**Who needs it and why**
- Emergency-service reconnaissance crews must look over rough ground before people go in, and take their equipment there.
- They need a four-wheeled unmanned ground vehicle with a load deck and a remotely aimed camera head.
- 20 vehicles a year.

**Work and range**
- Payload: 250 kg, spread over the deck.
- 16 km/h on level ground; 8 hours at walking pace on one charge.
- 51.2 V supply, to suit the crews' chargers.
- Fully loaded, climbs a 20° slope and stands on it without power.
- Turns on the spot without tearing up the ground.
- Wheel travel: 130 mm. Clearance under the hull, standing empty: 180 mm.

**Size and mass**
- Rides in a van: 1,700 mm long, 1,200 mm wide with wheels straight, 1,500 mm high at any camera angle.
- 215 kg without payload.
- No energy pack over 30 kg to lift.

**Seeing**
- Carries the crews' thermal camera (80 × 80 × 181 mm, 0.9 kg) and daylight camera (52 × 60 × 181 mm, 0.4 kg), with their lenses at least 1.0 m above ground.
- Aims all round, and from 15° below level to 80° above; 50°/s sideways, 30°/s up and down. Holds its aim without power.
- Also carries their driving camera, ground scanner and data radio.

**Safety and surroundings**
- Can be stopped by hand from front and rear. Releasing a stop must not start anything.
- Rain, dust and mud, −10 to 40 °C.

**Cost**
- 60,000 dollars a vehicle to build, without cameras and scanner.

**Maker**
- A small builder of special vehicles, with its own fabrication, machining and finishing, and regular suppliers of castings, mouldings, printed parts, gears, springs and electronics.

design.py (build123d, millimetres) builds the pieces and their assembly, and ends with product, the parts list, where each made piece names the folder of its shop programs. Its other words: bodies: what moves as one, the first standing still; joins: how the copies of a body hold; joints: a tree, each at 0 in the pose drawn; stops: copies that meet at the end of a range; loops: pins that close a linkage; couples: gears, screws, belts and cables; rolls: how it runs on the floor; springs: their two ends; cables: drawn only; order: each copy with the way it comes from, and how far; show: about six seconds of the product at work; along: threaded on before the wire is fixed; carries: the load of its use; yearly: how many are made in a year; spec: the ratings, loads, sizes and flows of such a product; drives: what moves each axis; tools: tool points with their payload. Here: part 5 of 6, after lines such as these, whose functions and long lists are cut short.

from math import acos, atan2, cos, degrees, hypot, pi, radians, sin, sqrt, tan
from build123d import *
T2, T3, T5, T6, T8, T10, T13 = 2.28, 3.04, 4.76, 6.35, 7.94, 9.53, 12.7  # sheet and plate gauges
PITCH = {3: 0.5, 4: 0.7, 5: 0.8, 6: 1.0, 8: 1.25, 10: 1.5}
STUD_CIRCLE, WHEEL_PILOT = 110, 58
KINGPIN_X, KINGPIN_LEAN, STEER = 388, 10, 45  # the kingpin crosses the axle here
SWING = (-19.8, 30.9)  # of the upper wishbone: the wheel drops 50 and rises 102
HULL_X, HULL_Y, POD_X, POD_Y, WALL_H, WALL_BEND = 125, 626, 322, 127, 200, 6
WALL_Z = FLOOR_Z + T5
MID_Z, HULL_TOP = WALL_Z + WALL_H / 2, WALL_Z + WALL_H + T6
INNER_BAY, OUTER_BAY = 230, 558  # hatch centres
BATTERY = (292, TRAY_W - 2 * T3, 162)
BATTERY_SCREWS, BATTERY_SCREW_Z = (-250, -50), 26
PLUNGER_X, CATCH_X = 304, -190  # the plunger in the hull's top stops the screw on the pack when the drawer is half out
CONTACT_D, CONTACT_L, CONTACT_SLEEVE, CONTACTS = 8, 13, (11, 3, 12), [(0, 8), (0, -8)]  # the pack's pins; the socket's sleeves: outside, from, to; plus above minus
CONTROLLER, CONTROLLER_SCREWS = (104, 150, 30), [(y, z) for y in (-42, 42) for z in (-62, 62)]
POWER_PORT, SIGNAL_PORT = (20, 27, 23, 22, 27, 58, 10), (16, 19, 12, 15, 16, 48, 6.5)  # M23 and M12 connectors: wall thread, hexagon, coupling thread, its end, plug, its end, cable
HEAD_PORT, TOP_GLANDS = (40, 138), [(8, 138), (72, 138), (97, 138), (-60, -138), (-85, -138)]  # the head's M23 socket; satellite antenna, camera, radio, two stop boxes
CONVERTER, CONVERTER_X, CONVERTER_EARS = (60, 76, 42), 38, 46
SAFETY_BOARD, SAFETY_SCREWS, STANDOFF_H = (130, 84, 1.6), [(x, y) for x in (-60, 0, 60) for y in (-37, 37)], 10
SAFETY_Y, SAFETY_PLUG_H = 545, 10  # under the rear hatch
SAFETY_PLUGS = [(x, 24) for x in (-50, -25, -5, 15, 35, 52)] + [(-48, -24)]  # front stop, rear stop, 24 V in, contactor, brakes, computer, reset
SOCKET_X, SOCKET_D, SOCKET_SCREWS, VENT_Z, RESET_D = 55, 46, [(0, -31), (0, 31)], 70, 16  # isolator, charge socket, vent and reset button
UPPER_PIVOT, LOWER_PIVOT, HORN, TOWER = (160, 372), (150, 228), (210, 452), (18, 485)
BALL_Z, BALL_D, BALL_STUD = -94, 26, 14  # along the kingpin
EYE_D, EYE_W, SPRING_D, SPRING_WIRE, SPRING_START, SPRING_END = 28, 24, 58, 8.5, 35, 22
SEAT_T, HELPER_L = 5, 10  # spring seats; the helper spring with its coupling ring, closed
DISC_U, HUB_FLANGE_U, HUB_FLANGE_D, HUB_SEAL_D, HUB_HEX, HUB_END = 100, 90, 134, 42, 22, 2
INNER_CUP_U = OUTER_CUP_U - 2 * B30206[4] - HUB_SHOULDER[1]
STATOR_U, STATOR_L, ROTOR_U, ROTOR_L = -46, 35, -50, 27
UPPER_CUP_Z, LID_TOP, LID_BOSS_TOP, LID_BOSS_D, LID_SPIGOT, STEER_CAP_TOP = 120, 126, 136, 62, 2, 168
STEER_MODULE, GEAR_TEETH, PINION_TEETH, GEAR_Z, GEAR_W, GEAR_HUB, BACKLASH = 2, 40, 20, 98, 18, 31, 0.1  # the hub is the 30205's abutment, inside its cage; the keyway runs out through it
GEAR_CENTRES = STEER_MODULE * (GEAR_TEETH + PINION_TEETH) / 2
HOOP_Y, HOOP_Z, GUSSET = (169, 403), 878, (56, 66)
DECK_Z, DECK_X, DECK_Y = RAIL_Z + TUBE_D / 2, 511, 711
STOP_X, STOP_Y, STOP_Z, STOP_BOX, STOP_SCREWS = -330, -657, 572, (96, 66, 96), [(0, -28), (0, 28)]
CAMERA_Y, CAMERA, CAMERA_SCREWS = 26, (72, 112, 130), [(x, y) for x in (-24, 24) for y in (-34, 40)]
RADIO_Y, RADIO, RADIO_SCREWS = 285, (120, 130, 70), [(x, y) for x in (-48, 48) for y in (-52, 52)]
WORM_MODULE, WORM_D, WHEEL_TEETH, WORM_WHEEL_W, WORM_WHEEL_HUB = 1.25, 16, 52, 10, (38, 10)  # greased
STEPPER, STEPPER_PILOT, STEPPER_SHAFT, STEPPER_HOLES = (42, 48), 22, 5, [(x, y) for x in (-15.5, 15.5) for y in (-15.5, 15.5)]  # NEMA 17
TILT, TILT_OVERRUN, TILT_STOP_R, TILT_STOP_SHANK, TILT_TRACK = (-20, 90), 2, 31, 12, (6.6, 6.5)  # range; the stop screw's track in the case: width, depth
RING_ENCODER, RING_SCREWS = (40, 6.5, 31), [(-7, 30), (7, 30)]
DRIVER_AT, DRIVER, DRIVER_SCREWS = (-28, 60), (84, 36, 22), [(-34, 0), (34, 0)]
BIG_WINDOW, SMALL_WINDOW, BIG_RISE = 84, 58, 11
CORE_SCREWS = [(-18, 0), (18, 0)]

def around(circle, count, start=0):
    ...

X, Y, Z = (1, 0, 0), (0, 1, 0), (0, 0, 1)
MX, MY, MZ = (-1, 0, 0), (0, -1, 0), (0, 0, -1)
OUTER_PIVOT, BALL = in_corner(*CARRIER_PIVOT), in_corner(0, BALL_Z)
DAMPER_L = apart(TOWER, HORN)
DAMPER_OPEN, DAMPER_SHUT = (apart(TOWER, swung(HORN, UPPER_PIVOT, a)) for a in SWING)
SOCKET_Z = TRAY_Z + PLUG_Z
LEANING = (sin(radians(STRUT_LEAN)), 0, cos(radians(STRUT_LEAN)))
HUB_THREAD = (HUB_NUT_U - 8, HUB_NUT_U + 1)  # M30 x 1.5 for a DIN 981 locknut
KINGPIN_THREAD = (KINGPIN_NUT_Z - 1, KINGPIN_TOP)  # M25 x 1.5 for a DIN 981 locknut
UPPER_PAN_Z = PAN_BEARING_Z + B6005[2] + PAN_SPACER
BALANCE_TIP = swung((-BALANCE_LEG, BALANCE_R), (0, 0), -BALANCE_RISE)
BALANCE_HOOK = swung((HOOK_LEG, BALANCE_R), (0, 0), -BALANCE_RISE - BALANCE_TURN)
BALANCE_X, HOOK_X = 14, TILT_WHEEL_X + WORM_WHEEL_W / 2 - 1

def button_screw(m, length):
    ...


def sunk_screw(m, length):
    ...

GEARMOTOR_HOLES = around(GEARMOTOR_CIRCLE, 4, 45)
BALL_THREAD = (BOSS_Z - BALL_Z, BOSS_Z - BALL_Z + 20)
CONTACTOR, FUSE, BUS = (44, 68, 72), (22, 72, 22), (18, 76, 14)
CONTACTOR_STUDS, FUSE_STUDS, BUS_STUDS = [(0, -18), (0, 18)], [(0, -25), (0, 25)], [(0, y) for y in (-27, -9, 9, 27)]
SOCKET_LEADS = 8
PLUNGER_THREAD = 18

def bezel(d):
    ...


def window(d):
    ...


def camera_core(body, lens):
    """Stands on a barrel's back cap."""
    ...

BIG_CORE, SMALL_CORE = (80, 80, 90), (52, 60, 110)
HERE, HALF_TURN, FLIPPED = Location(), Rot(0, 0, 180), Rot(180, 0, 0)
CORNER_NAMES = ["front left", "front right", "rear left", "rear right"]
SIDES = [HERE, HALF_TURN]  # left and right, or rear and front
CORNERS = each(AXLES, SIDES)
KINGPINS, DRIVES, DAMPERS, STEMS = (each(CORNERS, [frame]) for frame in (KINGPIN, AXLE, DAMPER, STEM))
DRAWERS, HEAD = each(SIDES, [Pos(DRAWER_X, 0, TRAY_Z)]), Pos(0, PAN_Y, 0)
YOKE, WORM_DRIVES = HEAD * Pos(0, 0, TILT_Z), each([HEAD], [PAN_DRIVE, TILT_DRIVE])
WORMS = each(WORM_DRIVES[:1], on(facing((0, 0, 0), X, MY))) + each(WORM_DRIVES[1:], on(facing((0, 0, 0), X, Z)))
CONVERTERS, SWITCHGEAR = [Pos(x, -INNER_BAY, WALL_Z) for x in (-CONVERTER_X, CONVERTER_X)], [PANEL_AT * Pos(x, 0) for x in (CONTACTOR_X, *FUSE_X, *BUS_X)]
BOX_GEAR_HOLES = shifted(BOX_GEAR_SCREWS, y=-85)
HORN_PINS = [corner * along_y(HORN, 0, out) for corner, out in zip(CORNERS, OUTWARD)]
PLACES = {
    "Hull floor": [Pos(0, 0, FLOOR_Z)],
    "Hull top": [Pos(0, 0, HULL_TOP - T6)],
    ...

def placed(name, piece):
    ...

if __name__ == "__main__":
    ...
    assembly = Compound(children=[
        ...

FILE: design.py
        *placed("Clock screw", button_screw(3, 6)),  # Clock screw
        *placed("Core screw", sunk_screw(4, 14)),  # Core screw
        *placed("Thermal core", camera_core(BIG_CORE, BIG_WINDOW - 6)),  # Thermal core
        *placed("Daylight core", camera_core(SMALL_CORE, SMALL_WINDOW - 6)),  # Daylight core
        *placed("Big bezel", bezel(BIG_WINDOW)),  # Big bezel
        *placed("Big window", window(BIG_WINDOW)),  # Big window
        *placed("Small bezel", bezel(SMALL_WINDOW)),  # Small bezel
        *placed("Small window", window(SMALL_WINDOW)),  # Small window
    ])


# ================================================================ parts list
AL5052, AL6061, AL6063, AL7075 = "aluminium 5052-H32", "aluminium 6061-T6", "aluminium 6063-T6", "aluminium 7075-T6"
S235, S355, C45, CRMO, CASE_STEEL, SS304 = "mild steel S235", "structural steel S355", "steel C45", "alloy steel 42CrMo4", "case-hardening steel 16MnCr5", "stainless steel 304"
ACETAL, EPDM = "acetal (POM)", "rubber EPDM"
TAN, SAND, STONE, BROWN, SLATE, BLACK = "#ab9f7f paint", "#dfd3a0 paint", "#a39e90 paint", "#3d3424 paint", "#454b55 paint", "black paint"
ANODISED, ALUMINIUM, STEEL, STAINLESS, RUBBER, PLASTIC = "black anodised aluminium", "aluminium", "steel", "stainless steel", "black rubber", "black plastic"
WHEEL, COIL_OVER, BALL_JOINT = "wheel 3.00 x 10 with block tyre 130/90-10", "coil-over damper 223 x 78 with spring 58 x 8.5, free length 139, 70 N/mm, and helper spring", "bolt-on ball joint 26, stud M14 x 1.5, 25 degrees"
HUB_BEARING, KINGPIN_BEARING = "tapered roller bearing 30206", "tapered roller bearing 30205"
WHEEL_MOTOR = "frameless brushless motor 85 x 26, 48 V 1000 W, 2.6 N m, 9.2 N m peak, 4200 rpm, with Hall sensors and thermistor"
REDUCER, WHEEL_BRAKE = "two-stage planetary reducer set 90, 20:1, 190 N m peak", "spring-applied brake 24 V 12 W, 6 N m"
GEARMOTOR = "brushless gear motor 48 V 200 W, 81:1, 38 N m, 60 N m peak, with spring-applied brake 24 V 6 W, 0.32 N m"
HEAD_MOTOR, HEAD_ENCODER = "stepper motor NEMA 17 x 48, 48 V 2 A, 0.59 N m", "absolute ring encoder, bore 25, 5 V"
BLIND_MATE = "floating finger-safe blind-mate socket, two contacts 120 A"
PAN_SLIP_RING = "capsule slip ring 16, twelve ways 2 A, for powered Ethernet and motor supply"
STOP_STATION, DRIVING_CAMERA = "emergency stop switch in its box, two break contacts 24 V 6 A", "day and thermal driving camera 24 V 6 W"
FACE_SEAL = "axial face seal in its steel case 35 x 52 x 4.5"
BIG_PORT, SMALL_PORT = "germanium window 81 in its rubber bezel", "glass window 55 in its rubber bezel"


def thread(male, d, pitch, start, end):
    start, end = (p if isinstance(p, tuple) else (0, 0, p) for p in (start, end))
    return {"male": male, "d": d, "pitch": pitch, "from": start, "to": end}


def tapped_holes(points, m, z0, z1):
    return [thread(False, m, PITCH[m], (x, y, z0), (x, y, z1)) for x, y in points]


def coupling(port, male):
    return [thread(male, port[2], 1, 6, port[3])]


def bought(name, finish, grams, threads=None, **more):
    return {"bought": name, "finish": finish, "grams": grams, **({"threads": threads} if threads else {}), **more}


MADE = {
    "Hull floor": (AL5052, TAN),
    "Hull top": (AL5052, TAN),
    "Hull wall": (AL5052, TAN),
    "Hull nose": (AL5052, TAN),
    "Hull tail": (AL5052, TAN),
    "Bulkhead": (AL5052, TAN),
    "Socket plate": (AL5052, TAN),
    "Pivot lug": (AL5052, TAN),
    "Damper tower": (AL5052, TAN),
    "Drawer frame": (AL5052, TAN),
    "Drawer gasket": (EPDM, RUBBER),
    "Drawer front": (AL5052, BROWN),
    "Drawer tray": (AL5052, BROWN),
    "Drawer guide": (ACETAL, "white plastic"),
    "Skid plate": ("HDPE", PLASTIC),
    "Hatch gasket": (EPDM, RUBBER),
    "Hatch cover": (AL5052, TAN),
    "Power panel": ("phenolic laminate", "#6b4226 plastic"),
    "Safety board": ("FR4", "green plastic"),
    "Encoder board": ("FR4", "green plastic"),
    "Shelf": (AL5052, TAN),
    "Box body": (AL5052, TAN),
    "Box side": (AL5052, TAN),
    "Box lid": (AL5052, TAN),
    "Shelf strap": (AL5052, TAN),
    "Bumper": (AL6063, STONE),
    "Chin tube": (AL6063, STONE),
    "Bumper stay": (AL5052, STONE),
    "Bumper pad": (AL5052, STONE),
    "Clamp base": (AL6061, TAN),
    "Clamp cap": (AL6061, TAN),
    "Inner rail": (S355, TAN),
    "Side rail": (S355, TAN),
    "Cross tube": (S355, TAN),
    "End bow": (S355, TAN),
    "Strut": (S355, TAN),
    "Lower rail": (S355, TAN),
    "Post": (S355, TAN),
    "Hoop": (S355, TAN),
    "Gusset": (S235, TAN),
    "Head plate": (S235, TAN),
    "Stop bracket": (S235, TAN),
    "Deck": (AL5052, SLATE),
    "Camera hood": (AL5052, TAN),
    "Upper arm plate": (S355, BLACK),
    "Lower arm plate": (S355, BLACK),
    "Pivot tube": (S355, BLACK),
    "Pivot bush": (ACETAL, "white plastic"),
    "Inner sleeve": (SS304, STAINLESS),
    "Outer sleeve": (SS304, STAINLESS),
    "Horn bush": ("phosphor bronze", "bronze"),
    "Horn pin": (CRMO, "chrome"),
    "Horn spacer": (ACETAL, "white plastic"),
    "Upright": (AL7075, ANODISED),
    "Hub": (CRMO, "blackened steel"),
    "Cone spacer": (C45, STEEL),
    "Motor housing": (AL6061, ANODISED),
    "Rotor shaft": (CRMO, STEEL),
    "End shield": (AL6061, ANODISED),
    "Brake cap": (AL6061, ANODISED),
    "Kingpin": (CRMO, "zinc steel"),
    "Steering gear": (CASE_STEEL, STEEL),
    "Steering pinion": (CASE_STEEL, STEEL),
    "Carrier": (AL7075, ANODISED),
    "Carrier lid": (AL7075, ANODISED),
    "Steering cap": (AL6061, ANODISED),
    "Pan post": (AL6061, SAND),
    "Neck": (AL6061, SAND),
    "Pan inner spacer": (AL6061, ALUMINIUM),
    "Pan outer spacer": (AL6061, ALUMINIUM),
    "Case base": (AL6061, SAND),
    "Case": (AL6061, SAND),
    "Case lid": (AL6061, SAND),
    "Worm wheel": ("phosphor bronze", "bronze"),
    "Worm bracket": (AL6061, ALUMINIUM),
    "Worm": (CRMO, STEEL),
    "Tilt spacer": (SS304, STAINLESS),
    "Tilt shaft": (SS304, STAINLESS),
    "Near arm": (AL6061, SAND),
    "Far arm": (AL6061, SAND),
    "Tilt cap": (AL6061, SAND),
    "Bridge": (AL6061, SAND),
    "Big barrel": (AL6061, SAND),
    "Small barrel": (AL6061, SAND),
    "Big front": (AL6061, SAND),
    "Small front": (AL6061, SAND),
    "Big back": (AL6061, SAND),
    "Small back": (AL6061, SAND),
    "Arm cover": (AL5052, SAND),
    "Tie rod": (AL6061, ALUMINIUM),
    "Magnet holder": (AL6061, ALUMINIUM),
    "Pivot shim": (SS304, STAINLESS),
    "Box front": (AL5052, TAN),
    "Bracket shim": (SS304, STAINLESS),
    "Balance spring": ("spring steel", STEEL),
    "Arm gasket": (EPDM, RUBBER),
    "Right side rail": (S355, TAN),
    "Tower sleeve": (SS304, STAINLESS),
}
STANDARD = {
    "BEARING 6002": ["Rotor bearing inner", "Rotor bearing outer"],
    "BEARING 6005": ["Pan bearing inner", "Pan bearing outer"],
    "BEARING 6805": ["Tilt bearing inner", "Tilt bearing outer"],
    "BEARING 6900": ["Worm bearing inner", "Worm bearing outer"],
    "CLINCH M5": ["Handle nut", "Drawer handle nut"],
    "GLAND M12": ["Post gland", "Small hull gland", "Steering gland", "Signal gland"],
    "ISO7040 M10": ["Stay nut", "Pivot nut", "Arm nut", "Tower nut", "Wheel nut"],
    "ISO7040 M5": ["Strap nut"],
    "ISO10642 M3x12": ["Pan encoder screw"],
    "ISO10642 M3x14": ["Tilt encoder screw"],
    "ISO10642 M4x12": ["Skid screw", "Battery screw"],
    "ISO10642 M4x14": ["Head driver screw", "Core screw"],
    "ISO10642 M4x16": ["Neck screw", "Case base screw", "Front cap screw", "Back cap screw"],
    "ISO10642 M5x12": ["Shelf screw"],
    "ISO10642 M5x16": ["Gearmotor screw"],
    "ISO10642 M5x25": ["Guide screw"],
    "ISO10642 M8x20": ["Ball joint screw", "Kingpin screw"],
    "ISO4026 M4x5": ["Worm set screw"],
    "ISO4026 M6x20": ["Arm set screw"],
    "ISO4026 M6x6": ["Wheel set screw"],
    "ISO4762 M10x140": ["Arm bolt"],
    "ISO4762 M10x180": ["Pivot bolt"],
    "ISO4762 M10x30": ["Stay bolt", "Wheel stud"],
    "ISO4762 M10x65": ["Tower bolt"],
    "ISO4762 M3x12": ["Stepper screw"],
    "ISO4762 M4x12": ["Switchgear screw"],
    "ISO4762 M4x14": ["Panel screw"],
    "ISO4762 M4x30": ["Brake screw"],
    "ISO4762 M4x40": ["Steering cap screw"],
    "ISO4762 M4x55": ["Brake cap screw"],
    "ISO4762 M4x8": ["Converter screw", "Socket screw"],
    "ISO4762 M5x10": ["Catch screw"],
    "ISO4762 M5x12": ["Stop box screw"],
    "ISO4762 M5x14": ["Drawer handle screw"],
    "ISO4762 M5x16": ["Handle screw"],
    "ISO4762 M5x35": ["Clamp screw"],
    "ISO4762 M6x16": ["Post screw"],
    "ISO4762 M6x20": ["Carrier lid screw"],
    "ISO4762 M6x35": ["Tilt stop screw"],
    "ISO4762 M8x25": ["Motor screw"],
    "ISO7089 M10": ["Bolt washer", "Nut washer"],
    "ISO7380 M3x6": ["Safety board screw", "Encoder screw", "Box lid screw", "Earth screw", "Clock screw"],
    "ISO7380 M4x10": ["Computer screw", "Strap screw"],
    "ISO7380 M4x12": ["Controller screw", "Radio screw", "Arm cover screw"],
    "ISO7380 M4x14": ["Bracket screw"],
    "ISO7380 M4x16": ["Camera screw", "Case lid screw"],
    "ISO7380 M4x8": ["Box foot screw", "Scanner screw", "Battery socket screw", "Box front screw"],
    "ISO7380 M5x10": ["Drawer screw", "Hatch screw"],
    "ISO7380 M5x45": ["Strap bolt"],
    "MAGNET 6x3": ["Encoder magnet"],
    "ORING 82x1.5": ["Shield O-ring"],
    "TAPPING 4.8x13": ["Deck screw"],
}
UNITS = {
    "Battery": bought("lithium iron phosphate battery 51.2 V 53 Ah with protection board, thermistors and precharging switch, for use in parallel", STAINLESS, 24000,
                      tapped_holes([(CATCH_X, 0)], 5, T3 + BATTERY[2], T3 + BATTERY[2] - 12) + [thread(False, 4, 0.7, (x, s * BATTERY[1] / 2, BATTERY_SCREW_Z), (x, s * (BATTERY[1] / 2 - 10), BATTERY_SCREW_Z)) for x in BATTERY_SCREWS for s in (-1, 1)]),
    "Motor controller": bought("two-channel brushless motor controller 60 V 2 x 100 A peak with brake outputs and safe torque off, CAN", "#24456e paint", 650, tapped_holes(CONTROLLER_SCREWS, 4, 0, 10)),
    "Converter 24 V": bought("DC-DC converter 48 V to 24 V 240 W", ALUMINIUM, 350),
    "Converter 12 V": bought("DC-DC converter 48 V to 12 V 150 W", ALUMINIUM, 350),
    "Contactor": bought("main contactor 80 V 200 A with precharge and mirror contact, coil 24 V", PLASTIC, 450),
    "Main fuse": bought("bolt-down fuse 70 V 100 A in its holder", "#b3261e plastic", 90),
    "Bus bar": bought("insulated bus bar 250 A, four studs", "copper", 140),
    "Isolator": bought("dual-circuit battery isolator switch 60 V 2 x 150 A with flange gasket", "#b3261e plastic", 220),
    "Charge socket": bought("charge socket 60 V 40 A with cap and flange gasket", PLASTIC, 120),
    "Standoff": bought("hexagon standoff M3 x 10, male and female", "brass", 2, [thread(True, 3, 0.5, 0, -4.5), thread(False, 3, 0.5, STANDOFF_H, STANDOFF_H - 7)]),
    "Computer": bought("sealed fanless vehicle computer 12 V 30 W, IP67, with inertial unit and satellite receiver", "#55595e paint", 1300, tapped_holes(BOX_GEAR_HOLES, 4, 0, 10)),
    "Network switch": bought("sealed Ethernet switch 24 V 8 W, IP67, with four powered ports, 110 W", "#24456e paint", 500, tapped_holes(BOX_GEAR_HOLES, 4, 0, 10)),
    "Handle": bought("bow handle 120", TAN, 60),
    "Drawer plunger": bought("sealed indexing plunger M12 x 1.5, pin 6", STAINLESS, 35, [thread(True, 12, 1.5, 0, -PLUNGER_THREAD)]),
    "Drawer handle": bought("bow handle 120", PLASTIC, 60),
    "Scanner": bought("ground laser scanner 24 V 8 W on its bracket", PLASTIC, 1100),
    "Bumper plug": bought("ribbed plug for oval tube 76 x 38", PLASTIC, 16, material="HDPE"),
    "Rail plug": bought("push-in plug for round tube 25", PLASTIC, 2, material="HDPE", flexible=True),
    "Chin plug": bought("push-in plug for round tube 38", PLASTIC, 4, material="HDPE", flexible=True),
    "Cable bush": bought("flanged nylon cable bush 12", PLASTIC, 1, material="PA6"),
    "Port sleeve": bought("PTFE insulating bush 4.5 x 12", "#e8e8e2 plastic", 0.2, material="PTFE"),
    "Cable seal": bought("split entry grommet 36 for nine cables", RUBBER, 13, material=EPDM),
    "Controller seal": bought("bonded sealing washer M4, steel with NBR lip", "zinc steel", 0.2),
    "Stay seal": bought("bonded sealing washer M10, steel with NBR lip", "zinc steel", 1.2),
    "Vent": bought("membrane vent plug M12 x 1.5, IP67", PLASTIC, 3, [thread(True, 12, 1.5, 0, -8)]),
    "Reset button": bought("push button M16 x 1, one changeover contact 24 V 1 A, IP67", STAINLESS, 15, [thread(True, RESET_D, 1, 0, -12)]),
    "Power socket": bought("keyed wall socket M23, four poles 30 A and eight for signals, IP67, thread M20 x 1.5", "nickel", 45, [thread(True, POWER_PORT[0], 1.5, 0, -8), *coupling(POWER_PORT, True)]),
    "Power plug": bought("keyed cable plug M23, four poles 30 A and eight for signals, IP67", "nickel", 85, coupling(POWER_PORT, False)),
    "Signal socket": bought("keyed wall socket M12, 17 poles, IP67, thread M16 x 1.5", "nickel", 16, [thread(True, SIGNAL_PORT[0], 1.5, 0, -8), *coupling(SIGNAL_PORT, True)]),
    "Signal plug": bought("keyed cable plug M12, 17 poles, IP67", PLASTIC, 18, coupling(SIGNAL_PORT, False)),
    "Drive gland": bought("cable gland M20 x 1.5 for 6 to 12, IP68", PLASTIC, 12, [thread(True, 20, 1.5, 0, -8)]),
    "Battery socket": bought(BLIND_MATE, PLASTIC, 60),
    "Battery contact": bought(BLIND_MATE, "copper", 4),
    "Stop box": bought(STOP_STATION, TAN, 330, [thread(False, 5, 0.8, (-STOP_BOX[0] / 2, y, z), (10 - STOP_BOX[0] / 2, y, z)) for y, z in STOP_SCREWS]),
    "Stop button": bought(STOP_STATION, "#e0202a plastic", 30),
    "Driving camera": bought(DRIVING_CAMERA, SAND, 950, tapped_holes(CAMERA_SCREWS, 4, 0, -10)),
    "Day lens": bought(DRIVING_CAMERA, "#101216 plastic", 12),
    "Thermal lens": bought(DRIVING_CAMERA, "#8c7a2c plastic", 20),
    "Radio": bought("data radio 24 V 12 W", BLACK, 800, tapped_holes(RADIO_SCREWS, 4, 0, 10)),
    "Whip antenna": bought("whip antenna, M12 stud", PLASTIC, 60, [thread(True, 12, 1.5, 0, -12)]),
    "Satellite antenna": bought("helical satellite antenna, M12 stud", "white plastic", 50, [thread(True, 12, 1.5, 0, -12)]),
    "Damper body": bought(COIL_OVER, BLACK, 300),
    "Damper rod": bought(COIL_OVER, "chrome", 180),
    "Coil spring": bought(COIL_OVER, "#c9cdd1 paint", 570, material="spring steel"),
    "Helper spring": bought(COIL_OVER, BLACK, 70, material="spring steel"),
    "Ball socket": bought(BALL_JOINT, "zinc steel", 270),
    "Ball stud": bought(BALL_JOINT, "zinc steel", 125, [thread(True, BALL_STUD, 1.5, *BALL_THREAD)]),
    "Hub cone": bought(HUB_BEARING, STEEL, 135),
    "Hub cup": bought(HUB_BEARING, STEEL, 70),
    "Kingpin cone": bought(KINGPIN_BEARING, STEEL, 100),
    "Kingpin cup": bought(KINGPIN_BEARING, STEEL, 50),
    "Hub seal": bought("double-lip shaft seal 42 x 65 x 7", RUBBER, 22, material="rubber NBR"),
    "Kingpin seal": bought("double-lip shaft seal 35 x 52 x 7", RUBBER, 14, material="rubber NBR"),
    "Tilt seal": bought(FACE_SEAL, STAINLESS, 8, material=SS304),
    "Tilt seal lip": bought(FACE_SEAL, RUBBER, 2, material="rubber NBR"),
    "Pan seal": bought("shaft seal 30 x 40 x 4", RUBBER, 4, material="rubber NBR"),
    "Hub nut": bought("slotted locknut DIN 981 KM6, M30 x 1.5", STEEL, 43, [thread(False, 30, 1.5, 0, 7)]),
    "Kingpin nut": bought("slotted locknut DIN 981 KM5, M25 x 1.5", STEEL, 28, [thread(False, 25, 1.5, 0, 7)]),
    "Stop pin": bought("hardened dowel pin ISO 8734 8 m6 x 14", STEEL, 5),
    "Gear key": bought("parallel key DIN 6885 A 8 x 7 x 25", STEEL, 10),
    "Rim": bought(WHEEL, "#94895c paint", 2900, material="steel DC01"),
    "Tyre": bought(WHEEL, RUBBER, 3600, material="rubber NR"),
    "Reducer ring": bought(REDUCER, STEEL, 950),
    "Reducer carrier": bought(REDUCER, STEEL, 900),
    "Reducer sun": bought(REDUCER, STEEL, 32),
    "Stator": bought(WHEEL_MOTOR, "copper", 560),
    "Rotor": bought(WHEEL_MOTOR, "#55595e paint", 230),
    "Wave washer": bought("bearing preload wave washer 25 x 31.5 x 0.4, free height 2.5, 80 N at 1.5", "blackened steel", 0.9, material="spring steel", flexible=True),
    "Brake": bought(WHEEL_BRAKE, "zinc steel", 430),
    "Brake disc": bought(WHEEL_BRAKE, "#6b4226 plastic", 45),
    "Gearmotor case": bought(GEARMOTOR, BLACK, 1200, tapped_holes(GEARMOTOR_HOLES, 5, LID_TOP, LID_TOP + 11)),
    "Gearmotor output": bought(GEARMOTOR, STEEL, 70),
    "Circlip": bought("circlip DIN 471 25 x 1.2", "blackened steel", 2, material="spring steel", flexible=True),
    "Horn clip": bought("circlip DIN 471 16 x 1", "blackened steel", 0.7, material="spring steel", flexible=True),
    "Slip ring case": bought(PAN_SLIP_RING, PLASTIC, 8),
    "Slip ring rotor": bought(PAN_SLIP_RING, PLASTIC, 3),
    "Ring encoder": bought(HEAD_ENCODER, "green plastic", 12, tapped_holes(RING_SCREWS, 3, 0, RING_ENCODER[1])),
    "Encoder ring": bought(HEAD_ENCODER, STEEL, 20),
    "Stepper case": bought(HEAD_MOTOR, BLACK, 370, tapped_holes(STEPPER_HOLES, 3, 0, 6)),
    "Stepper shaft": bought(HEAD_MOTOR, STEEL, 10),
    "Head driver": bought("two-axis stepper controller 60 V 2 x 2.5 A with separate logic supply, encoder inputs and Ethernet switch", "#24456e paint", 90, tapped_holes(DRIVER_SCREWS, 4, 0, 10)),
    "Thermal core": bought("thermal camera core with 100 mm lens 12 V 4 W", PLASTIC, 900, tapped_holes(CORE_SCREWS, 4, 0, 10)),
    "Daylight core": bought("zoom camera block 12 V 5 W", PLASTIC, 380, tapped_holes(CORE_SCREWS, 4, 0, 10)),
    "Big bezel": bought(BIG_PORT, RUBBER, 8, material="rubber EPDM"),
    "Big window": bought(BIG_PORT, "#141c22 plastic", 82, material="glass"),
    "Small bezel": bought(SMALL_PORT, RUBBER, 5, material="rubber EPDM"),
    "Small window": bought(SMALL_PORT, "#1a2026 plastic", 18, material="glass"),
}
PIECES = {name: {"folder": name.lower().replace(" ", "_"), "material": material, "finish": finish} for name, (material, finish) in MADE.items()}
PIECES |= {name: {"bought": size} | ({"finish": STAINLESS} if size.startswith(("ISO7380", "ISO10642", "TAPPING")) else {"finish": "zinc steel"} if size.startswith(("ISO4762", "ISO7040")) else {}) for size, names in STANDARD.items() for name in names} | UNITS
for name in ("Kingpin screw", "Ball joint screw"):  # class 10.9
    PIECES[name]["finish"] = "zinc steel"
PIECES["Hub"]["threads"], PIECES["Kingpin"]["threads"] = [thread(True, 30, 1.5, *HUB_THREAD), *tapped_holes(around(STUD_CIRCLE, 4, 45), 10, HUB_FLANGE_U, DISC_U)], [thread(True, 25, 1.5, *KINGPIN_THREAD)]


# ================================================================ what moves, and what joins it
def copy(name, number=1):
    return f"{name}-{number}"


def copies(*names):
    return [copy(name, k + 1) for name in names for k in range(len(PLACES[name]))]


def share(name, index, shares=4):
    """The copies that belong to one corner, or to one of two ends or sides."""
    count = len(PLACES[name]) // shares
    return [copy(name, index * count + k + 1) for k in range(count)]


def shares(index, *names):
    return [one for name in names for one in share(name, index)]


def point(frame, x=0, y=0, z=0):
    return [round(v, 3) for v in (frame * Pos(x, y, z)).position]


def way(frame, local=Z):
    return [round(v, 6) for v in (frame * Pos(*local)).position - frame.position]


def back(direction):
    return [-v for v in direction]


def hinge(name, on_body, moves, at, axis, **more):
    return {"name": name, "type": "hinge", "on": on_body, "moves": moves, "at": at, "axis": axis, **more}


def joined(kind, *pairs):
    """Each pair is a copy and the copies that it is joined to."""
    return [[one, other, kind] for one, others in pairs for other in ([others] if isinstance(others, str) else others)]


BODIES, JOINTS, JOINS, LOOPS, COUPLES, STOPS, SPRINGS, MOTORS = {"hull": ["Hull floor-1"]}, [], [], [], [], [], [], []
WHEEL_RATIO = 20

# Journals under a pressed bearing ring are k5, and seats of seals H8; they are drawn at the nominal size
# The seam between a pivot lug and its wall runs on round the lug's ends, over the lands of floor and top; it is listed once
# Liquid gasket seals the metal faces of reducer, brake cap, carrier lid, steering cap, head case, barrel caps and skid plate; it is no join here
# Screws without a lock nut get threadlocker, and those that pass into the hull thread sealant; only the slotted nuts list their threadlocker as a join
for c, side in enumerate(CORNER_NAMES):
    mine = lambda name, k=0: share(name, c)[k]
    pivot_at, raising = lambda p: point(CORNERS[c], p[0], 0, p[1]), way(CORNERS[c], MY)
    upper, lower, carrier, pinion, upright, wheel, spindle, damper, piston = (f"{side} {part}" for part in ("upper arm", "lower arm", "carrier", "pinion", "upright", "wheel", "rotor", "damper", "damper rod"))
    bushes, boards, board_screws, holders, magnets = (share(name, c) for name in ("Pivot bush", "Encoder board", "Encoder screw", "Magnet holder", "Encoder magnet"))
    BODIES[upper] = shares(c, "Upper arm plate", "Outer sleeve", "Horn bush", "Arm bolt", "Arm nut") + [mine("Pivot tube"), *bushes[:2], *share("Pivot shim", c)[4:6]]
    BODIES[lower] = shares(c, "Lower arm plate", "Ball socket", "Ball joint screw") + [mine("Pivot tube", 1), *bushes[2:4]]
    BODIES[carrier] = shares(c, "Carrier", "Carrier lid", "Carrier lid screw", "Kingpin cup", "Kingpin seal", "Gearmotor case", "Gearmotor screw", "Steering cap", "Steering cap screw", "Steering gland") + [*bushes[4:], boards[1], *board_screws[2:]]
    BODIES[pinion] = shares(c, "Steering pinion", "Gearmotor output")
    BODIES[upright] = shares(c, "Upright", "Kingpin", "Kingpin screw", "Kingpin cone", "Kingpin nut", "Steering gear", "Gear key", "Stop pin", "Ball stud", "Hub cup", "Hub seal", "Reducer ring", "Motor housing", "Motor screw", "Stator",
                             "Rotor bearing outer", "Wave washer", "End shield", "Shield O-ring", "Port sleeve", "Brake", "Brake screw", "Brake cap", "Brake cap screw", "Drive gland", "Signal gland") + [boards[0], *board_screws[:2], holders[1], magnets[1]]
    BODIES[wheel] = shares(c, "Hub", "Hub cone", "Cone spacer", "Hub nut", "Reducer carrier", "Wheel stud", "Rim", "Tyre", "Wheel nut")
    BODIES[spindle] = shares(c, "Rotor shaft", "Rotor", "Rotor bearing inner", "Reducer sun", "Brake disc") + [holders[0], magnets[0]]
    BODIES[damper], BODIES[piston] = shares(c, "Damper body", "Helper spring", "Coil spring"), shares(c, "Damper rod", "Horn pin", "Horn clip", "Horn spacer")
    JOINTS += [
        hinge(f"{side} suspension", "hull", upper, pivot_at(UPPER_PIVOT), raising, range=list(SWING), holds_by=[mine("Coil spring"), mine("Damper rod")]),
        hinge(f"{side} lower pivot", "hull", lower, pivot_at(LOWER_PIVOT), raising),
        hinge(f"{side} outer pivot", upper, carrier, pivot_at(OUTER_PIVOT), raising),
        hinge(f"{side} damper eye", "hull", damper, pivot_at(TOWER), raising),
        {"name": f"{side} damper stroke", "type": "slide", "on": damper, "moves": piston, "at": pivot_at(TOWER), "axis": way(DAMPERS[c]), "range": [DAMPER_SHUT - DAMPER_L, DAMPER_OPEN - DAMPER_L]},
        hinge(f"{side} steering", carrier, upright, point(KINGPINS[c], z=GEAR_Z), way(KINGPINS[c]), range=[-STEER, STEER]),
        hinge(f"{side} steering motor", carrier, pinion, point(KINGPINS[c], -GEAR_CENTRES, 0, GEAR_Z), way(KINGPINS[c])),
        hinge(f"{side} wheel", upright, wheel, point(DRIVES[c], z=INNER_CUP_U), list(X)),
        hinge(f"{side} wheel motor", upright, spindle, point(DRIVES[c], z=ROTOR_U), list(X)),
    ]
    LOOPS += [{"between": [lower, upright], "type": "ball", "at": pivot_at(BALL), "axis": way(KINGPINS[c])}, {"between": [piston, upper], "at": pivot_at(HORN), "axis": raising}]
    COUPLES += [{"follows": f"{side} steering motor", "drive": f"{side} steering", "ratio": -GEAR_TEETH / PINION_TEETH, "between": [mine("Steering pinion"), mine("Steering gear")]},
                {"follows": f"{side} wheel motor", "drive": f"{side} wheel", "ratio": WHEEL_RATIO, "between": [mine("Reducer sun"), mine("Reducer carrier")], "unit": True}]
    STOPS += [{"joint": f"{side} suspension", "at": end, "between": [mine("Damper rod"), mine("Damper body")]} for end in SWING]
    SPRINGS += [{"copy": mine("Coil spring"), "from": [damper, point(DAMPERS[c], z=SPRING_START + HELPER_L)], "to": [piston, point(DAMPERS[c], z=DAMPER_L - SPRING_END)]}]
    MOTORS += [{"joint": f"{side} wheel", "by": [mine("Stator"), mine("Rotor")], "rated": 48, "peak": 170, "speed": 1260, "brake": True},
               {"joint": f"{side} steering", "by": [mine("Gearmotor case"), mine("Gearmotor output")], "rated": 72, "peak": 115, "speed": 120, "brake": True}]
    JOINS += joined("weld", (mine("Hull wall"), ["Hull floor-1", "Hull top-1", "Hull nose-1" if c < 2 else "Hull tail-1", copy("Drawer frame", c % 2 + 1), *share("Bulkhead", c // 2, 2), *share("Pivot lug", c)]),
                    (mine("Pivot tube"), share("Upper arm plate", c)), (mine("Pivot tube", 1), mine("Lower arm plate")))
    JOINS += joined("press", (mine("Pivot tube"), bushes[:2]), (mine("Pivot tube", 1), bushes[2:4]), (mine("Carrier"), [*bushes[4:], mine("Kingpin cup"), mine("Kingpin seal")]), (mine("Carrier lid"), mine("Kingpin cup", 1)),
                    *zip(share("Upper arm plate", c), share("Horn bush", c)),
                    (mine("Kingpin"), mine("Stop pin")), (mine("Upright"), shares(c, "Hub cup", "Hub seal")), (mine("Rotor shaft"), share("Rotor bearing inner", c)), (mine("End shield"), share("Port sleeve", c)))
    JOINS += joined("glue", (mine("Rotor shaft"), [mine("Rotor"), holders[0]]), (mine("Kingpin"), holders[1]), *zip(holders, magnets), (mine("Motor housing"), mine("Stator")), (mine("Gearmotor output"), mine("Steering pinion")),
                    (mine("Hub"), mine("Hub nut")), (mine("Kingpin"), mine("Kingpin nut")))  # retaining compound, and threadlocker on the nuts

SIDE_RAILS = copies("Side rail", "Right side rail")
for e in range(2):  # the two ends, or the two sides
    pair = lambda name: share(name, e, 2)
    rail, s = copy("Inner rail", e + 1), e + 1
    JOINS += joined("weld", ("Hull floor-1", [("Hull nose-1", "Hull tail-1")[e], copy("Drawer frame", s)]), ("Hull top-1", [("Hull nose-1", "Hull tail-1")[e], copy("Drawer frame", s), *pair("Damper tower")]),
                    (copy("Drawer front", s), copy("Drawer tray", s)), (copy("Box side", s), "Box body-1"),
                    (copy("Bumper", s), pair("Bumper stay") + pair("Bumper pad")), (copy("Chin tube", s), pair("Bumper stay")),
                    (rail, [SIDE_RAILS[e], *copies("Cross tube", "Hoop"), *pair("Strut"), *pair("Post"), copy("Gusset", s), copy("Gusset", s + 2)]), (copy("Lower rail", s), pair("Strut") + pair("Post")),
                    (copy("End bow", s), [*SIDE_RAILS, copy("Strut", s), copy("Strut", s + 2)]), (copy("Hoop", s), ["Head plate-1", *pair("Gusset")]), (SIDE_RAILS[1 - e], copy("Stop bracket", s)))
    JOINS += joined("press", (copy("Bumper", s), pair("Bumper plug")), (copy("Chin tube", s), pair("Chin plug")), (rail, pair("Rail plug")), (copy("Drawer front", s), pair("Drawer handle nut")), (copy("Worm", s), pair("Worm bearing inner")))
    JOINS += joined("glue", (copy("Worm bracket", s), pair("Worm bearing outer")), ("Case-1", copy("Tilt bearing outer", s)))
JOINS += joined("weld", ("Socket plate-1", ["Hull floor-1", "Hull top-1"]), ("Big barrel-1", ["Far arm-1", "Bridge-1"]), ("Small barrel-1", ["Near arm-1", "Bridge-1"]))
JOINS += joined("press", ("Near arm-1", "Tilt cap-1"), ("Neck-1", "Pan seal-1"), *zip(copies("Tilt spacer"), copies("Tilt seal")), ("Bridge-1", "Cable bush-1"), ("Box front-1", copies("Handle nut")), ("Shelf-1", "Cable seal-1"))
JOINS += joined("glue", ("Big front-1", "Big bezel-1"), ("Small front-1", "Small bezel-1"), ("Pan post-1", ["Encoder ring-1", "Slip ring case-1"]), ("Tilt shaft-1", "Encoder ring-2"))

BODIES["head"] = copies("Neck", "Pan seal", "Neck screw", "Pan bearing outer", "Pan outer spacer", "Case base", "Case", "Case lid", "Case base screw", "Case lid screw", "Ring encoder", "Pan encoder screw", "Tilt encoder screw", "Worm bracket", "Bracket shim", "Bracket screw",
                        "Worm bearing outer", "Stepper case", "Stepper screw", "Head driver", "Head driver screw", "Tilt bearing outer", "Slip ring rotor", "Balance spring") + ["Vent-2", "Earth screw-3"]
BODIES["yoke"] = copies("Tilt shaft", "Tilt bearing inner", "Tilt spacer", "Tilt seal", "Tilt seal lip", "Near arm", "Far arm", "Arm set screw", "Tilt stop screw", "Tilt cap", "Arm gasket", "Arm cover", "Arm cover screw", "Bridge", "Cable bush", "Big barrel", "Small barrel", "Big front", "Small front", "Big back", "Small back", "Tie rod",
                        "Front cap screw", "Back cap screw", "Clock screw", "Core screw", "Thermal core", "Daylight core", "Big bezel", "Big window", "Small bezel", "Small window") + ["Worm wheel-2", "Wheel set screw-2", "Encoder ring-2"]
JOINTS += [hinge("pan", "hull", "head", point(HEAD, z=UPPER_PAN_Z), list(Z), range=[-180, 180]), hinge("tilt", "head", "yoke", point(YOKE), list(MX), range=list(TILT))]
SPRINGS += [{"copy": "Balance spring-1", "from": ["head", point(YOKE, BALANCE_X, *BALANCE_TIP)], "to": ["yoke", point(YOKE, HOOK_X, *BALANCE_HOOK)]}]
for e, (axis, sense, speed) in enumerate((("pan", -1, 60), ("tilt", 1, 40))):
    BODIES[f"{axis} worm"] = [one for name in ("Worm", "Worm set screw", "Worm bearing inner", "Stepper shaft") for one in share(name, e, 2)]
    JOINTS += [hinge(f"{axis} motor", "head", f"{axis} worm", point(WORMS[e]), way(WORMS[e]))]
    COUPLES += [{"follows": f"{axis} motor", "drive": axis, "ratio": sense * WHEEL_TEETH, "between": [copy("Worm", e + 1), copy("Worm wheel", e + 1)]}]
    MOTORS += [{"joint": axis, "by": [copy("Stepper case", e + 1), copy("Stepper shaft", e + 1)], "rated": 9, "peak": 12, "speed": speed}]  # 0.45 and 0.59 N m through a worm of 40%


# ================================================================ order of assembly
def put(names, direction=None, travel=60, **more):
    step = {"put": [names] if isinstance(names, str) else list(names), **more}
    return step | {"from": list(direction), "travel": travel} if direction else step


def group(name, *steps):
    return {"group": name, "steps": list(steps)}


def fitted(name, direction, travel, *steps, **more):
    """A group that is built aside and then put in."""
    return [group(name, *steps), put("@" + name, direction, travel, **more)]


def driven_in(names, travel=40):
    """Screws, nuts and glands go in along their own axes; those that point the same way share a step."""
    ways = {}
    for one in names:
        name, number = one.rsplit("-", 1)
        ways.setdefault(tuple(way(PLACES[name][int(number) - 1])), []).append(one)
    return [put(some, direction, travel) for direction, some in ways.items()]


def corner_unit(c):
    """Upright with wheel drive, kingpin and steering drive."""
    side, mine, screws = CORNER_NAMES[c], lambda name, k=0: share(name, c)[k], lambda name, travel=40: driven_in(share(name, c), travel)
    out, inward, up, down = way(DRIVES[c]), way(DRIVES[c], MZ), way(KINGPINS[c]), way(KINGPINS[c], MZ)
    rings = lambda a, b, k=0: [mine(a, k), mine(b, k)]
    motor = fitted(f"{side} motor", inward, 60, put(mine("Motor housing")), put(mine("Wave washer"), inward, 70), put(rings("Rotor bearing inner", "Rotor bearing outer"), inward, 70), put(mine("Rotor shaft"), inward, 90), put(rings("Stator", "Rotor"), inward, 90),
                   put(rings("Rotor bearing inner", "Rotor bearing outer", 1), inward, 50), *fitted(f"{side} shield", inward, 50, put(mine("End shield")), put(mine("Shield O-ring"), out, 20), put(share("Port sleeve", c), inward, 20)),
                   put(rings("Brake", "Brake disc"), inward, 40), *screws("Brake screw"), put(mine("Magnet holder"), inward, 20), put(mine("Encoder magnet"), inward, 20),
                   *fitted(f"{side} brake cap", inward, 50, put(mine("Brake cap")), put(mine("Encoder board"), out, 50), *driven_in(share("Encoder screw", c)[:2], 50), *screws("Drive gland"), *screws("Signal gland")), *screws("Brake cap screw", 70))
    carrier = fitted(f"{side} carrier", up, 100, put(mine("Carrier")), *driven_in(share("Pivot bush", c)[4:]), put(rings("Kingpin cone", "Kingpin cup"), down, 40), put(mine("Kingpin seal"), down, 20))
    lid = fitted(f"{side} carrier lid", up, 70, put(mine("Carrier lid")), put(rings("Gearmotor case", "Gearmotor output"), up, 50), *screws("Gearmotor screw"), put(mine("Steering pinion"), down, 40))
    cap = fitted(f"{side} steering cap", up, 120, put(mine("Steering cap")), put(mine("Encoder board", 1), down, 40), *driven_in(share("Encoder screw", c)[2:]), *screws("Steering gland"))
    return [put(mine("Upright")), put(rings("Hub cone", "Hub cup"), out, 40), put(mine("Cone spacer"), inward, 120), put(rings("Hub cone", "Hub cup", 1), inward, 110), put(mine("Hub seal"), out, 20),
            *fitted(f"{side} hub", out, 100, put(mine("Hub")), *screws("Wheel stud")), put(mine("Hub nut"), inward, 90), put(shares(c, "Reducer ring", "Reducer carrier", "Reducer sun"), inward, 80), *motor, *screws("Motor screw", 110),
            *fitted(f"{side} kingpin", up, 30, put(mine("Kingpin")), *screws("Stop pin", 100)), *screws("Kingpin screw", 110), *carrier,
            put(mine("Gear key"), path=[[4.5 * v for v in way(KINGPINS[c], X)], [60 * v for v in up]]), put(mine("Steering gear"), up, 70), *lid, *screws("Carrier lid screw", 140),
            put(rings("Kingpin cone", "Kingpin cup", 1), up, 130), put(mine("Kingpin nut"), up, 120), put(mine("Magnet holder", 1), up, 110), put(mine("Encoder magnet", 1), up, 110), *cap, *screws("Steering cap screw", 120), put(rings("Ball socket", "Ball stud"), down, 40)]


def suspension(c):
    side, mine, bushes, shims = CORNER_NAMES[c], lambda name, k=0: share(name, c)[k], share("Pivot bush", c), share("Pivot shim", c)
    out, ahead, behind = way(CORNERS[c], X), way(CORNERS[c], MY), way(CORNERS[c], Y)

    def bolted(name, k, travel, washer=None):
        washers = [copy(f"{end} washer", washer) for end in ("Bolt", "Nut")] if washer else []
        return driven_in(washers, 10) + driven_in([mine(f"{name} bolt", k)], travel) + driven_in([mine(f"{name} nut", k)], 25)

    return [*fitted(f"{side} lower arm", out, 80, put(mine("Pivot tube", 1)), put(mine("Lower arm plate"), out, 40), *driven_in(bushes[2:4]), put(mine("Inner sleeve", 1), ahead, 180)), put(shims[2:4], out), *bolted("Pivot", 1, 182, 2 * c + 2),
            *fitted(f"{side} upper arm", out, 80, put(mine("Pivot tube")), put(mine("Upper arm plate"), ahead), put(mine("Upper arm plate", 1), behind), *driven_in(bushes[:2] + share("Horn bush", c), 30), put(mine("Inner sleeve"), ahead, 180)), put(shims[:2], out), *bolted("Pivot", 0, 182, 2 * c + 1),
            *fitted(f"{side} coil-over", Z, 80, put(shares(c, "Damper body", "Damper rod", "Helper spring", "Coil spring")), put(mine("Tower sleeve"), ahead, 50)), put(shims[6:], Z, 30), *bolted("Tower", 0, 70, 9 + c),
            put(share("Horn spacer", c), Z, 60), put(mine("Horn pin"), way(HORN_PINS[c], MZ), 130), put(mine("Horn clip"), way(HORN_PINS[c], Y), 20),
            *fitted(f"{side} corner", way(STEMS[c], X), 220, *corner_unit(c), put(mine("Outer sleeve"), ahead, 120)), put(shims[4:6], Z, 30), *bolted("Arm", 0, 145), *driven_in(share("Ball joint screw", c))]


def hull_steps():
    steps = [put("Hull floor-1")] + [put(one, Z, 220) for one in copies("Hull wall", "Bulkhead", "Socket plate")] + [put("Hull nose-1", MY), put("Hull tail-1", Y)]
    steps += [put(shares(c, "Pivot lug"), way(CORNERS[c], X)) for c in range(4)] + [put("Hull top-1", Z), put("Drawer frame-1", X), put("Drawer frame-2", MX), put(copies("Damper tower"), Z)]
    steps += [put(copy("Drawer guide", k + 1), path=[[-12 * v for v in way(at, Y)], [0, 0, 20], [320 * v for v in way(SIDES[k // 2], X)]]) for k, at in enumerate(PLACES["Drawer guide"])] + [put("Skid plate-1", MZ), *driven_in(copies("Skid screw", "Guide screw"))]
    steps += [put(copy("Motor controller", c + 1), path=[[-45 * v for v in way(CORNERS[c], X)], [0, 0, 220]]) for c in range(4)] + driven_in(copies("Controller seal"), 20) + driven_in(copies("Controller screw"), 20)
    steps += [put(copies("Converter 24 V", "Converter 12 V"), Z, 230), *driven_in(copies("Converter screw"), 230)]
    steps += [put("Power panel-1", Z, 230), *driven_in(copies("Panel screw"), 230), put(copies("Contactor", "Main fuse", "Bus bar"), Z, 230), *driven_in(copies("Switchgear screw"), 230)]
    steps += [*driven_in(copies("Standoff"), 230), put("Safety board-1", path=[[0, 0, 20], [0, OUTER_BAY - SAFETY_Y, 0], [0, 0, 210]]), *driven_in(copies("Safety board screw"), 230), put(copies("Isolator", "Charge socket"), Y), *driven_in(copies("Socket screw", "Reset button") + ["Vent-1"])]
    return steps + driven_in(copies("Power socket", "Signal socket") + copies("Small hull gland")[:-1])


def end_steps(e):
    """A bumper, and the battery drawer of one side."""
    pair, s, end, out = lambda name: share(name, e, 2), e + 1, way(SIDES[e], Y), way(SIDES[e], X)
    bumper = fitted(("rear bumper", "front bumper")[e], end, 140, put(copy("Chin tube", s)), put(pair("Bumper stay")[0], out, 120), put(pair("Bumper stay")[1], back(out), 120), put(copy("Bumper", s), end), put(pair("Bumper pad"), Z), *driven_in(pair("Bumper plug") + pair("Chin plug")))
    nuts = [put(pair(name)[k:k + 2], path=[[inboard * v for v in out], [-40 * v for v in end], [inboard * v for v in out], [0, 0, 220]]) for name in ("Stay seal", "Stay nut") for k, inboard in ((0, -22), (2, 22))]
    drawer = fitted(("left drawer", "right drawer")[e], out, 340, put(copy("Drawer tray", s)), put(copy("Drawer front", s), out), *driven_in(pair("Drawer handle nut"), 10), put(copy("Drawer gasket", s), back(out), 330), put(copy("Battery", s), Z, 200),
                    *driven_in(pair("Battery screw") + pair("Catch screw")), put(pair("Drawer handle"), out), *driven_in(pair("Drawer handle screw")))
    return [*bumper, *driven_in(pair("Stay bolt")), *nuts, put(pair("Battery socket") + pair("Battery contact"), out, 340), *driven_in(pair("Battery socket screw"), 340), *drawer, *driven_in(pair("Drawer screw") + pair("Drawer plunger"))]


def box_steps():
    box = fitted("box", Z, 60, put("Box body-1"), put("Box side-1", X), put("Box side-2", MX))
    return [put(copies("Hatch gasket"), Z, 20), put(copies("Hatch cover"), Z, 20), *driven_in(copies("Hatch screw"), 20), put("Shelf-1", Z), *driven_in(copies("Shelf screw") + copies("Small hull gland")[-1:]),
            *box, *driven_in(copies("Box foot screw", "Cable seal"), 200), put(copies("Computer", "Network switch"), MY, 220), *driven_in(copies("Computer screw"), 20)]


def deck_steps():
    frame = [put("Inner rail-1"), put(copies("Cross tube"), MX), put("Inner rail-2", MX), put("Side rail-1", X), put("Right side rail-1", MX), put(copies("Hoop"), Z), put("Head plate-1", Z), put(copies("Gusset")[:2], MY), put(copies("Gusset")[2:], Y)]
    for e, s in enumerate((1, -1)):
        down = (-s * LEANING[0], 0, -LEANING[2])
        frame += [put(share("Post", e, 2), down), *fitted(("left truss", "right truss")[e], down, 60, put(copy("Lower rail", e + 1)), put(copy("Strut", 2 * e + 1), Y), put(copy("Strut", 2 * e + 2), MY))]
    frame += [put(copies("End bow"), MZ), put(copies("Stop bracket"), MZ), *driven_in(copies("Rail plug"), 20), put("Clamp base-9", Z, 30), put("Clamp cap-9", MZ), put("Shelf strap-1", Z, 30), *driven_in(copies("Strap bolt", "Strap nut"), 50)]
    return [put(copies("Clamp base")[:-1], Z), *fitted("deck frame", Z, 400, *frame), put(copies("Clamp cap")[:-1], Z, 40), *[put(share("Clamp screw", e, 2), path=[[0, 0, 50], [110 * v for v in way(SIDES[e], Y)]]) for e in range(2)], *driven_in(copies("Strap screw")),
            put("Box lid-1", MY, 260), *fitted("box front", MY, 60, put("Box front-1"), *driven_in(copies("Handle nut") + copies("Earth screw")[:2], 10)), *driven_in(copies("Box lid screw", "Box front screw"), 20),
            put("Handle-1", MY), *driven_in(copies("Handle screw")), put("Scanner-1", Z, 80), *driven_in(copies("Scanner screw"), 20),
            put(["Stop box-1", "Stop button-1"], MY, 120), put(["Stop box-2", "Stop button-2"], Y, 120), *driven_in(copies("Stop box screw"), 20),
            put("Deck-1", path=[[0, 0, HOOP_Z - DECK_Z], [0, -340, 0], [0, 0, 60]]), *driven_in(copies("Deck screw")), put(copies("Driving camera", "Day lens", "Thermal lens"), MY, 130), put("Camera hood-1", Z, 80), *driven_in(copies("Camera screw")), put("Radio-1", MZ),
            *driven_in(copies("Radio screw", "Whip antenna", "Satellite antenna"))]


def worm_drive(e):
    pair, along = lambda name: share(name, e, 2), way(WORMS[e])
    bearing = lambda k: [pair("Worm bearing inner")[k], pair("Worm bearing outer")[k]]
    return [put(pair("Worm bracket")), put(bearing(0), along, 80), put(pair("Worm"), along, 80), put(bearing(1), along, 20), put(pair("Stepper case") + pair("Stepper shaft"), along, 30), *driven_in(pair("Stepper screw"), 15), *driven_in(pair("Worm set screw"), 30)]


def barrel_steps(size, core, rods, cores):
    mine = lambda name: copies(name)[rods]
    return [*fitted(f"{size} back".lower(), Y, 200, put(f"{size} back-1"), put(core, MY), *driven_in(copies("Core screw")[cores]), put(mine("Tie rod"), MY), *driven_in(mine("Back cap screw"))), *driven_in([copy("Clock screw", cores.stop // 2)], 20),
            *fitted(f"{size} front".lower(), MY, 30, put(f"{size} front-1"), put([f"{size} bezel-1", f"{size} window-1"], MY, 20)), *driven_in(mine("Front cap screw"))]


def head_steps():
    bearing = lambda name, k: [copy(f"{name} bearing {ring}", k) for ring in ("inner", "outer")]
    return [put("Pan post-1"), *driven_in(copies("Post gland")), *fitted("neck", Z, 100, put("Neck-1"), put("Pan seal-1", MZ, 20)), put(bearing("Pan", 1), Z, 90), put(copies("Pan inner spacer", "Pan outer spacer"), Z, 80), put(bearing("Pan", 2), Z),
            *fitted("case base", Z, 60, put("Case base-1"), put(["Ring encoder-1", "Encoder ring-1"], Z, 20), *driven_in(copies("Pan encoder screw") + ["Vent-2"])), *driven_in(copies("Neck screw")),
            put(copies("Bracket shim"), Z), put("Worm wheel-1", Z), *driven_in(["Wheel set screw-1"]), put("Circlip-1", Y, 30), put(copies("Slip ring case", "Slip ring rotor"), Z, 40), *fitted("pan drive", MY, 80, *worm_drive(0)), *fitted("tilt drive", Z, 60, *worm_drive(1)), put("Head driver-1", Z),
            *driven_in(copies("Bracket screw", "Head driver screw"), 20),
            *fitted("case", Z, 110, put("Case-1"), put(bearing("Tilt", 1), MX, 20), put(bearing("Tilt", 2), X, 20), put(["Ring encoder-2", "Encoder ring-2"], X, 20), *driven_in(copies("Tilt encoder screw") + ["Earth screw-3"])), *driven_in(copies("Case base screw")),
            *fitted("tilt wheel", Z, 90, put("Worm wheel-2"), put("Balance spring-1", MX, 20)),
            *[step for k, out in ((1, MX), (2, X)) for step in fitted(f"tilt spacer {k}", out, 20, put(copy("Tilt spacer", k)), put([copy("Tilt seal", k), copy("Tilt seal lip", k)], out, 20))],
            *fitted("yoke", Z, 120, put("Far arm-1"), put("Big barrel-1", MY, 220), put("Bridge-1", MY, 140), put("Small barrel-1", MY, 220), put("Near arm-1", MZ)), put("Tilt shaft-1", MX, 250),
            *driven_in(["Wheel set screw-2"], 30), *driven_in(copies("Arm set screw", "Tilt stop screw")), put("Tilt cap-1", MX, 20), put("Case lid-1", path=[[0, 0, 4], [0, -200, 0]]), *driven_in(copies("Case lid screw"), 20),
            *driven_in(copies("Cable bush"), 30), *barrel_steps("Big", "Thermal core-1", slice(0, 3), slice(0, 2)), *barrel_steps("Small", "Daylight core-1", slice(3, 5), slice(2, 4)), put("Arm gasket-1", X), put("Arm cover-1", X), *driven_in(copies("Arm cover screw"))]


ORDER = hull_steps() + [step for c in range(4) for step in suspension(c)] + end_steps(0) + end_steps(1) + box_steps() + deck_steps() + fitted("head", Z, 60, *head_steps()) + driven_in(copies("Post screw"))
ORDER += driven_in(copies("Power plug")[:-1] + copies("Signal plug"), 20) + [put(copies("Power plug")[-1], path=[[0, 0, 120], [0, 640, 0]])]
ORDER += [step for c in range(4) for step in (put(shares(c, "Rim", "Tyre"), way(DRIVES[c]), 140), *driven_in(share("Wheel nut", c)))]


# ================================================================ wiring
# 51.2 V, 100 A from each battery: its socket > its own 100 A fuse > its own pole of the isolator (16 mm2); both poles > contactor (35 mm2) > plus bar > four controllers (10 mm2); back by the minus bar.
#     With the isolator off the packs are parted and an empty bay is dead. A pack's own switch precharges, and closes only within 0.5 V of the other pack; on one pack the controllers draw half.
#     Charge socket and converters join behind the isolator (4 mm2), so that they work while the contactor is open.
#     Each plus lead begins with a stud fuse, 60 A for a controller, 15 A for a converter, 40 A for the charge socket and 3 A for the head; these and the plugs inside the hull are not drawn
# 24 V, 10 A, from its converter: safety board and Ethernet switch. The switch's powered ports feed the head's logic and cameras (25 W, through the slip ring), driving camera, radio and scanner.
# 12 V, 12 A, from its converter: computer, whose satellite receiver has a coaxial lead to its antenna. The head's controller makes 12 V for the two camera cores, and 5 V for its encoders; so does each motor controller.
# Wheel motors, 25 A rated and 90 A peak in the phases: channel 1 of the corner's controller, by a cable of 3 x 4 mm2 and the lower M23 plug.
#     Brake (24 V, 0.5 A), Hall sensors, thermistor and encoder board: by a cable of 14 x 0.14 mm2 and the lower M12 plug.
# Steering motors, 12 A peak, with their Hall sensors and brakes (24 V, 0.25 A): channel 2, by the upper M23 plug; the kingpin's encoder board by the upper M12 plug.
# Pan and tilt steppers, 2 A, and their ring encoders: the head's controller, by the leads inside the case. Its power stage is fed from the plus bar (51.2 V, 1.5 A), by the head's M23 plug and the slip ring.
#     That feed takes two of the plug's power poles, and the powered Ethernet its eight signal poles. The M12 plugs are for 30 V at most.
# Each stop button breaks both channels of the safety board: two force-guided relays that hold themselves in while the computer's heartbeat goes on. Their contacts, in series, feed the contactor's coil
#     and the 24 V of the controllers' brake outputs and safe torque off, so a button cuts all ten drives and closes all eight brakes. The board reports this to the computer, which drops its commands.
#     Releasing the button starts nothing: the reset button must be pressed, and acts only if both relays and the contactor have opened.
# CAN runs with the brake supply from controller to controller. There is no fan: the hull's walls cool the controllers.
BEND_RADIUS, RED, GREY, CABLES = 3.4, "#b3261e plastic", "#6d7278 plastic", []  # in diameters


def cable(d, finish, *runs):
    """Each run is a body, a frame and the corners of a line in it, which are rounded; between runs the cable hangs free."""
    through = []
    for body, frame, *corners in runs:
        line = [(frame * Pos(*corner)).position for corner in corners]
        ways = [(b - a).normalized() for a, b in zip(line, line[1:])]
        stations = [(line[0], ways[0])]
        for corner, before, after in zip(line[1:], ways, ways[1:]):
            reach = BEND_RADIUS * d * tan(radians(before.get_angle(after)) / 2)
            stations += [(corner - before * reach, before), (corner + after * reach, after)]
        stations.append((line[-1], ways[-1]))
        through += [[body, [round(v, 2) for v in at], [round(v, 4) for v in heading]] for k, (at, heading) in enumerate(stations) if k == 0 or (at - stations[k - 1][0]).length > 1]
    CABLES.append({"d": d, "finish": finish, "through": through})


def fixed(*corners):
    return "hull", HERE, *corners


def over(at, z):
    return *at[:2], z


def stud(index, unit, studs, k):
    return point(SWITCHGEAR[index], *studs[k], unit[2] + 14)


COIL_IN, MAIN_IN, MAIN_OUT = point(SWITCHGEAR[0], -CONTACTOR[0] / 2, -20, 50), stud(0, CONTACTOR, CONTACTOR_STUDS, 1), stud(0, CONTACTOR, CONTACTOR_STUDS, 0)
FUSE_IN, FUSE_OUT = ([stud(fuse, FUSE, FUSE_STUDS, k) for fuse in (1, 2)] for k in range(2))
PLUS, MINUS = ([stud(bar, BUS, BUS_STUDS, k) for k in range(4)] for bar in (3, 4))
PLUG_X, PLUG_Y, (PLUS_Z, MINUS_Z) = T5 / 2 + SOCKET_LEADS, CONTACT_SLEEVE[0] / 2, (SOCKET_Z + z for _, z in CONTACTS)
SOCKET_Y, CONTROLLER_X, CONVERTER_TOP = HULL_Y + T5 - 44, HULL_X - T5 - CONTROLLER[2], WALL_Z + CONVERTER[2]
PLUGS = [(x, y + SAFETY_Y, WALL_Z + STANDOFF_H + SAFETY_BOARD[2] + SAFETY_PLUG_H) for x, y in SAFETY_PLUGS]

for s, fuse_in, fuse_out in zip((-1, 1), FUSE_IN, FUSE_OUT):  # each battery's socket to its fuse and on to the isolator, and to the minus bar
    cable(8, RED, fixed((s * PLUG_X, PLUG_Y, PLUS_Z), (s * PLUG_X, 150, PLUS_Z), over(fuse_in, PLUS_Z), fuse_in))
    cable(8, RED, fixed(fuse_out, over(fuse_out, 302), (fuse_out[0], 490, 302), (s * 8 - SOCKET_X, 550, MID_Z - 11), (s * 8 - SOCKET_X, SOCKET_Y, MID_Z - 11)))
    cable(8, RUBBER, fixed((s * PLUG_X, PLUG_Y, MINUS_Z), (s * PLUG_X, 135, MINUS_Z), (MINUS[0][0] + s * 4, 165, 330), (MINUS[0][0] + s * 4, MINUS[0][1], 320), (MINUS[0][0] + s * 4, *MINUS[0][1:])))
cable(11, RED, fixed((-SOCKET_X, SOCKET_Y, MID_Z + 11), (-SOCKET_X, 550, MID_Z + 11), (-16, 490, 350), (-16, 370, 350), (MAIN_IN[0], 310, 350), over(MAIN_IN, 350), MAIN_IN))
cable(11, RED, fixed(MAIN_OUT, over(MAIN_OUT, 385), over(PLUS[2], 385), PLUS[2]))
cable(5, RED, fixed((SOCKET_X, SOCKET_Y, MID_Z + 10), (SOCKET_X, 545, MID_Z + 10), (-20, 545, MID_Z + 25), (12 - SOCKET_X, 560, MID_Z + 14), (12 - SOCKET_X, SOCKET_Y, MID_Z + 14)))
cable(5, RUBBER, fixed((SOCKET_X, SOCKET_Y, MID_Z - 8), (SOCKET_X, 540, MID_Z - 8), (26, 480, 274), (26, 330, 274), over(MINUS[3], 274), MINUS[3]))
for bar, finish, y in ((PLUS, RED, -2), (MINUS, RUBBER, 2)):  # the head's steppers
    cable(2.5, finish, fixed((bar[0][0], bar[0][1] - 3, bar[0][2]), (bar[0][0], bar[0][1] - 3, 270), (HEAD_PORT[0] + 4, HEAD_PORT[1] + y, 300), (HEAD_PORT[0] + 4, HEAD_PORT[1] + y, HULL_TOP - 8)))
for bar, finish, k in ((PLUS, RED, 0), (MINUS, RUBBER, 1)):  # bars to controllers
    cable(6, finish, fixed(bar[3 - k], over(bar[3 - k], 300 - 12 * k), (CONTROLLER_X, bar[3 - k][1], 300 - 12 * k)))
    cable(6, finish, fixed(bar[3], over(bar[3], 322 + 10 * k), (-20, 276, 322 + 10 * k), (-CONTROLLER_X, 276, 322 + 10 * k)))
    for s, start in ((1, bar[k]), (-1, bar[1])):
        lane, z = s * (8 + 10 * k), 274 + 8 * (s < 0) + 16 * k
        cable(6, finish, fixed(start, over(start, z), (start[0], 175, z), (lane, 135, z), (lane, -190, z), (s * CONTROLLER_X, -190, z)))
for s in (1, -1):  # converters' inputs
    cable(4, RED, fixed((MAIN_IN[0] + 3 * s, *MAIN_IN[1:]), (MAIN_IN[0] + 3 * s, MAIN_IN[1], 330), (-20 + 3 * s, 190, 330), (6 * s, 135, 312), (6 * s, -150, 312), (s * 26, -205, 312), (s * 26, -205, CONVERTER_TOP)))
    cable(4, RUBBER, fixed((MINUS[1][0] + 3 * s, *MINUS[1][1:]), (MINUS[1][0] + 3 * s, MINUS[1][1], 305), (40 + 3 * s, 180, 305), (12 * s, 135, 320), (12 * s, -150, 320), (s * 48, -205, 320), (s * 48, -205, CONVERTER_TOP)))
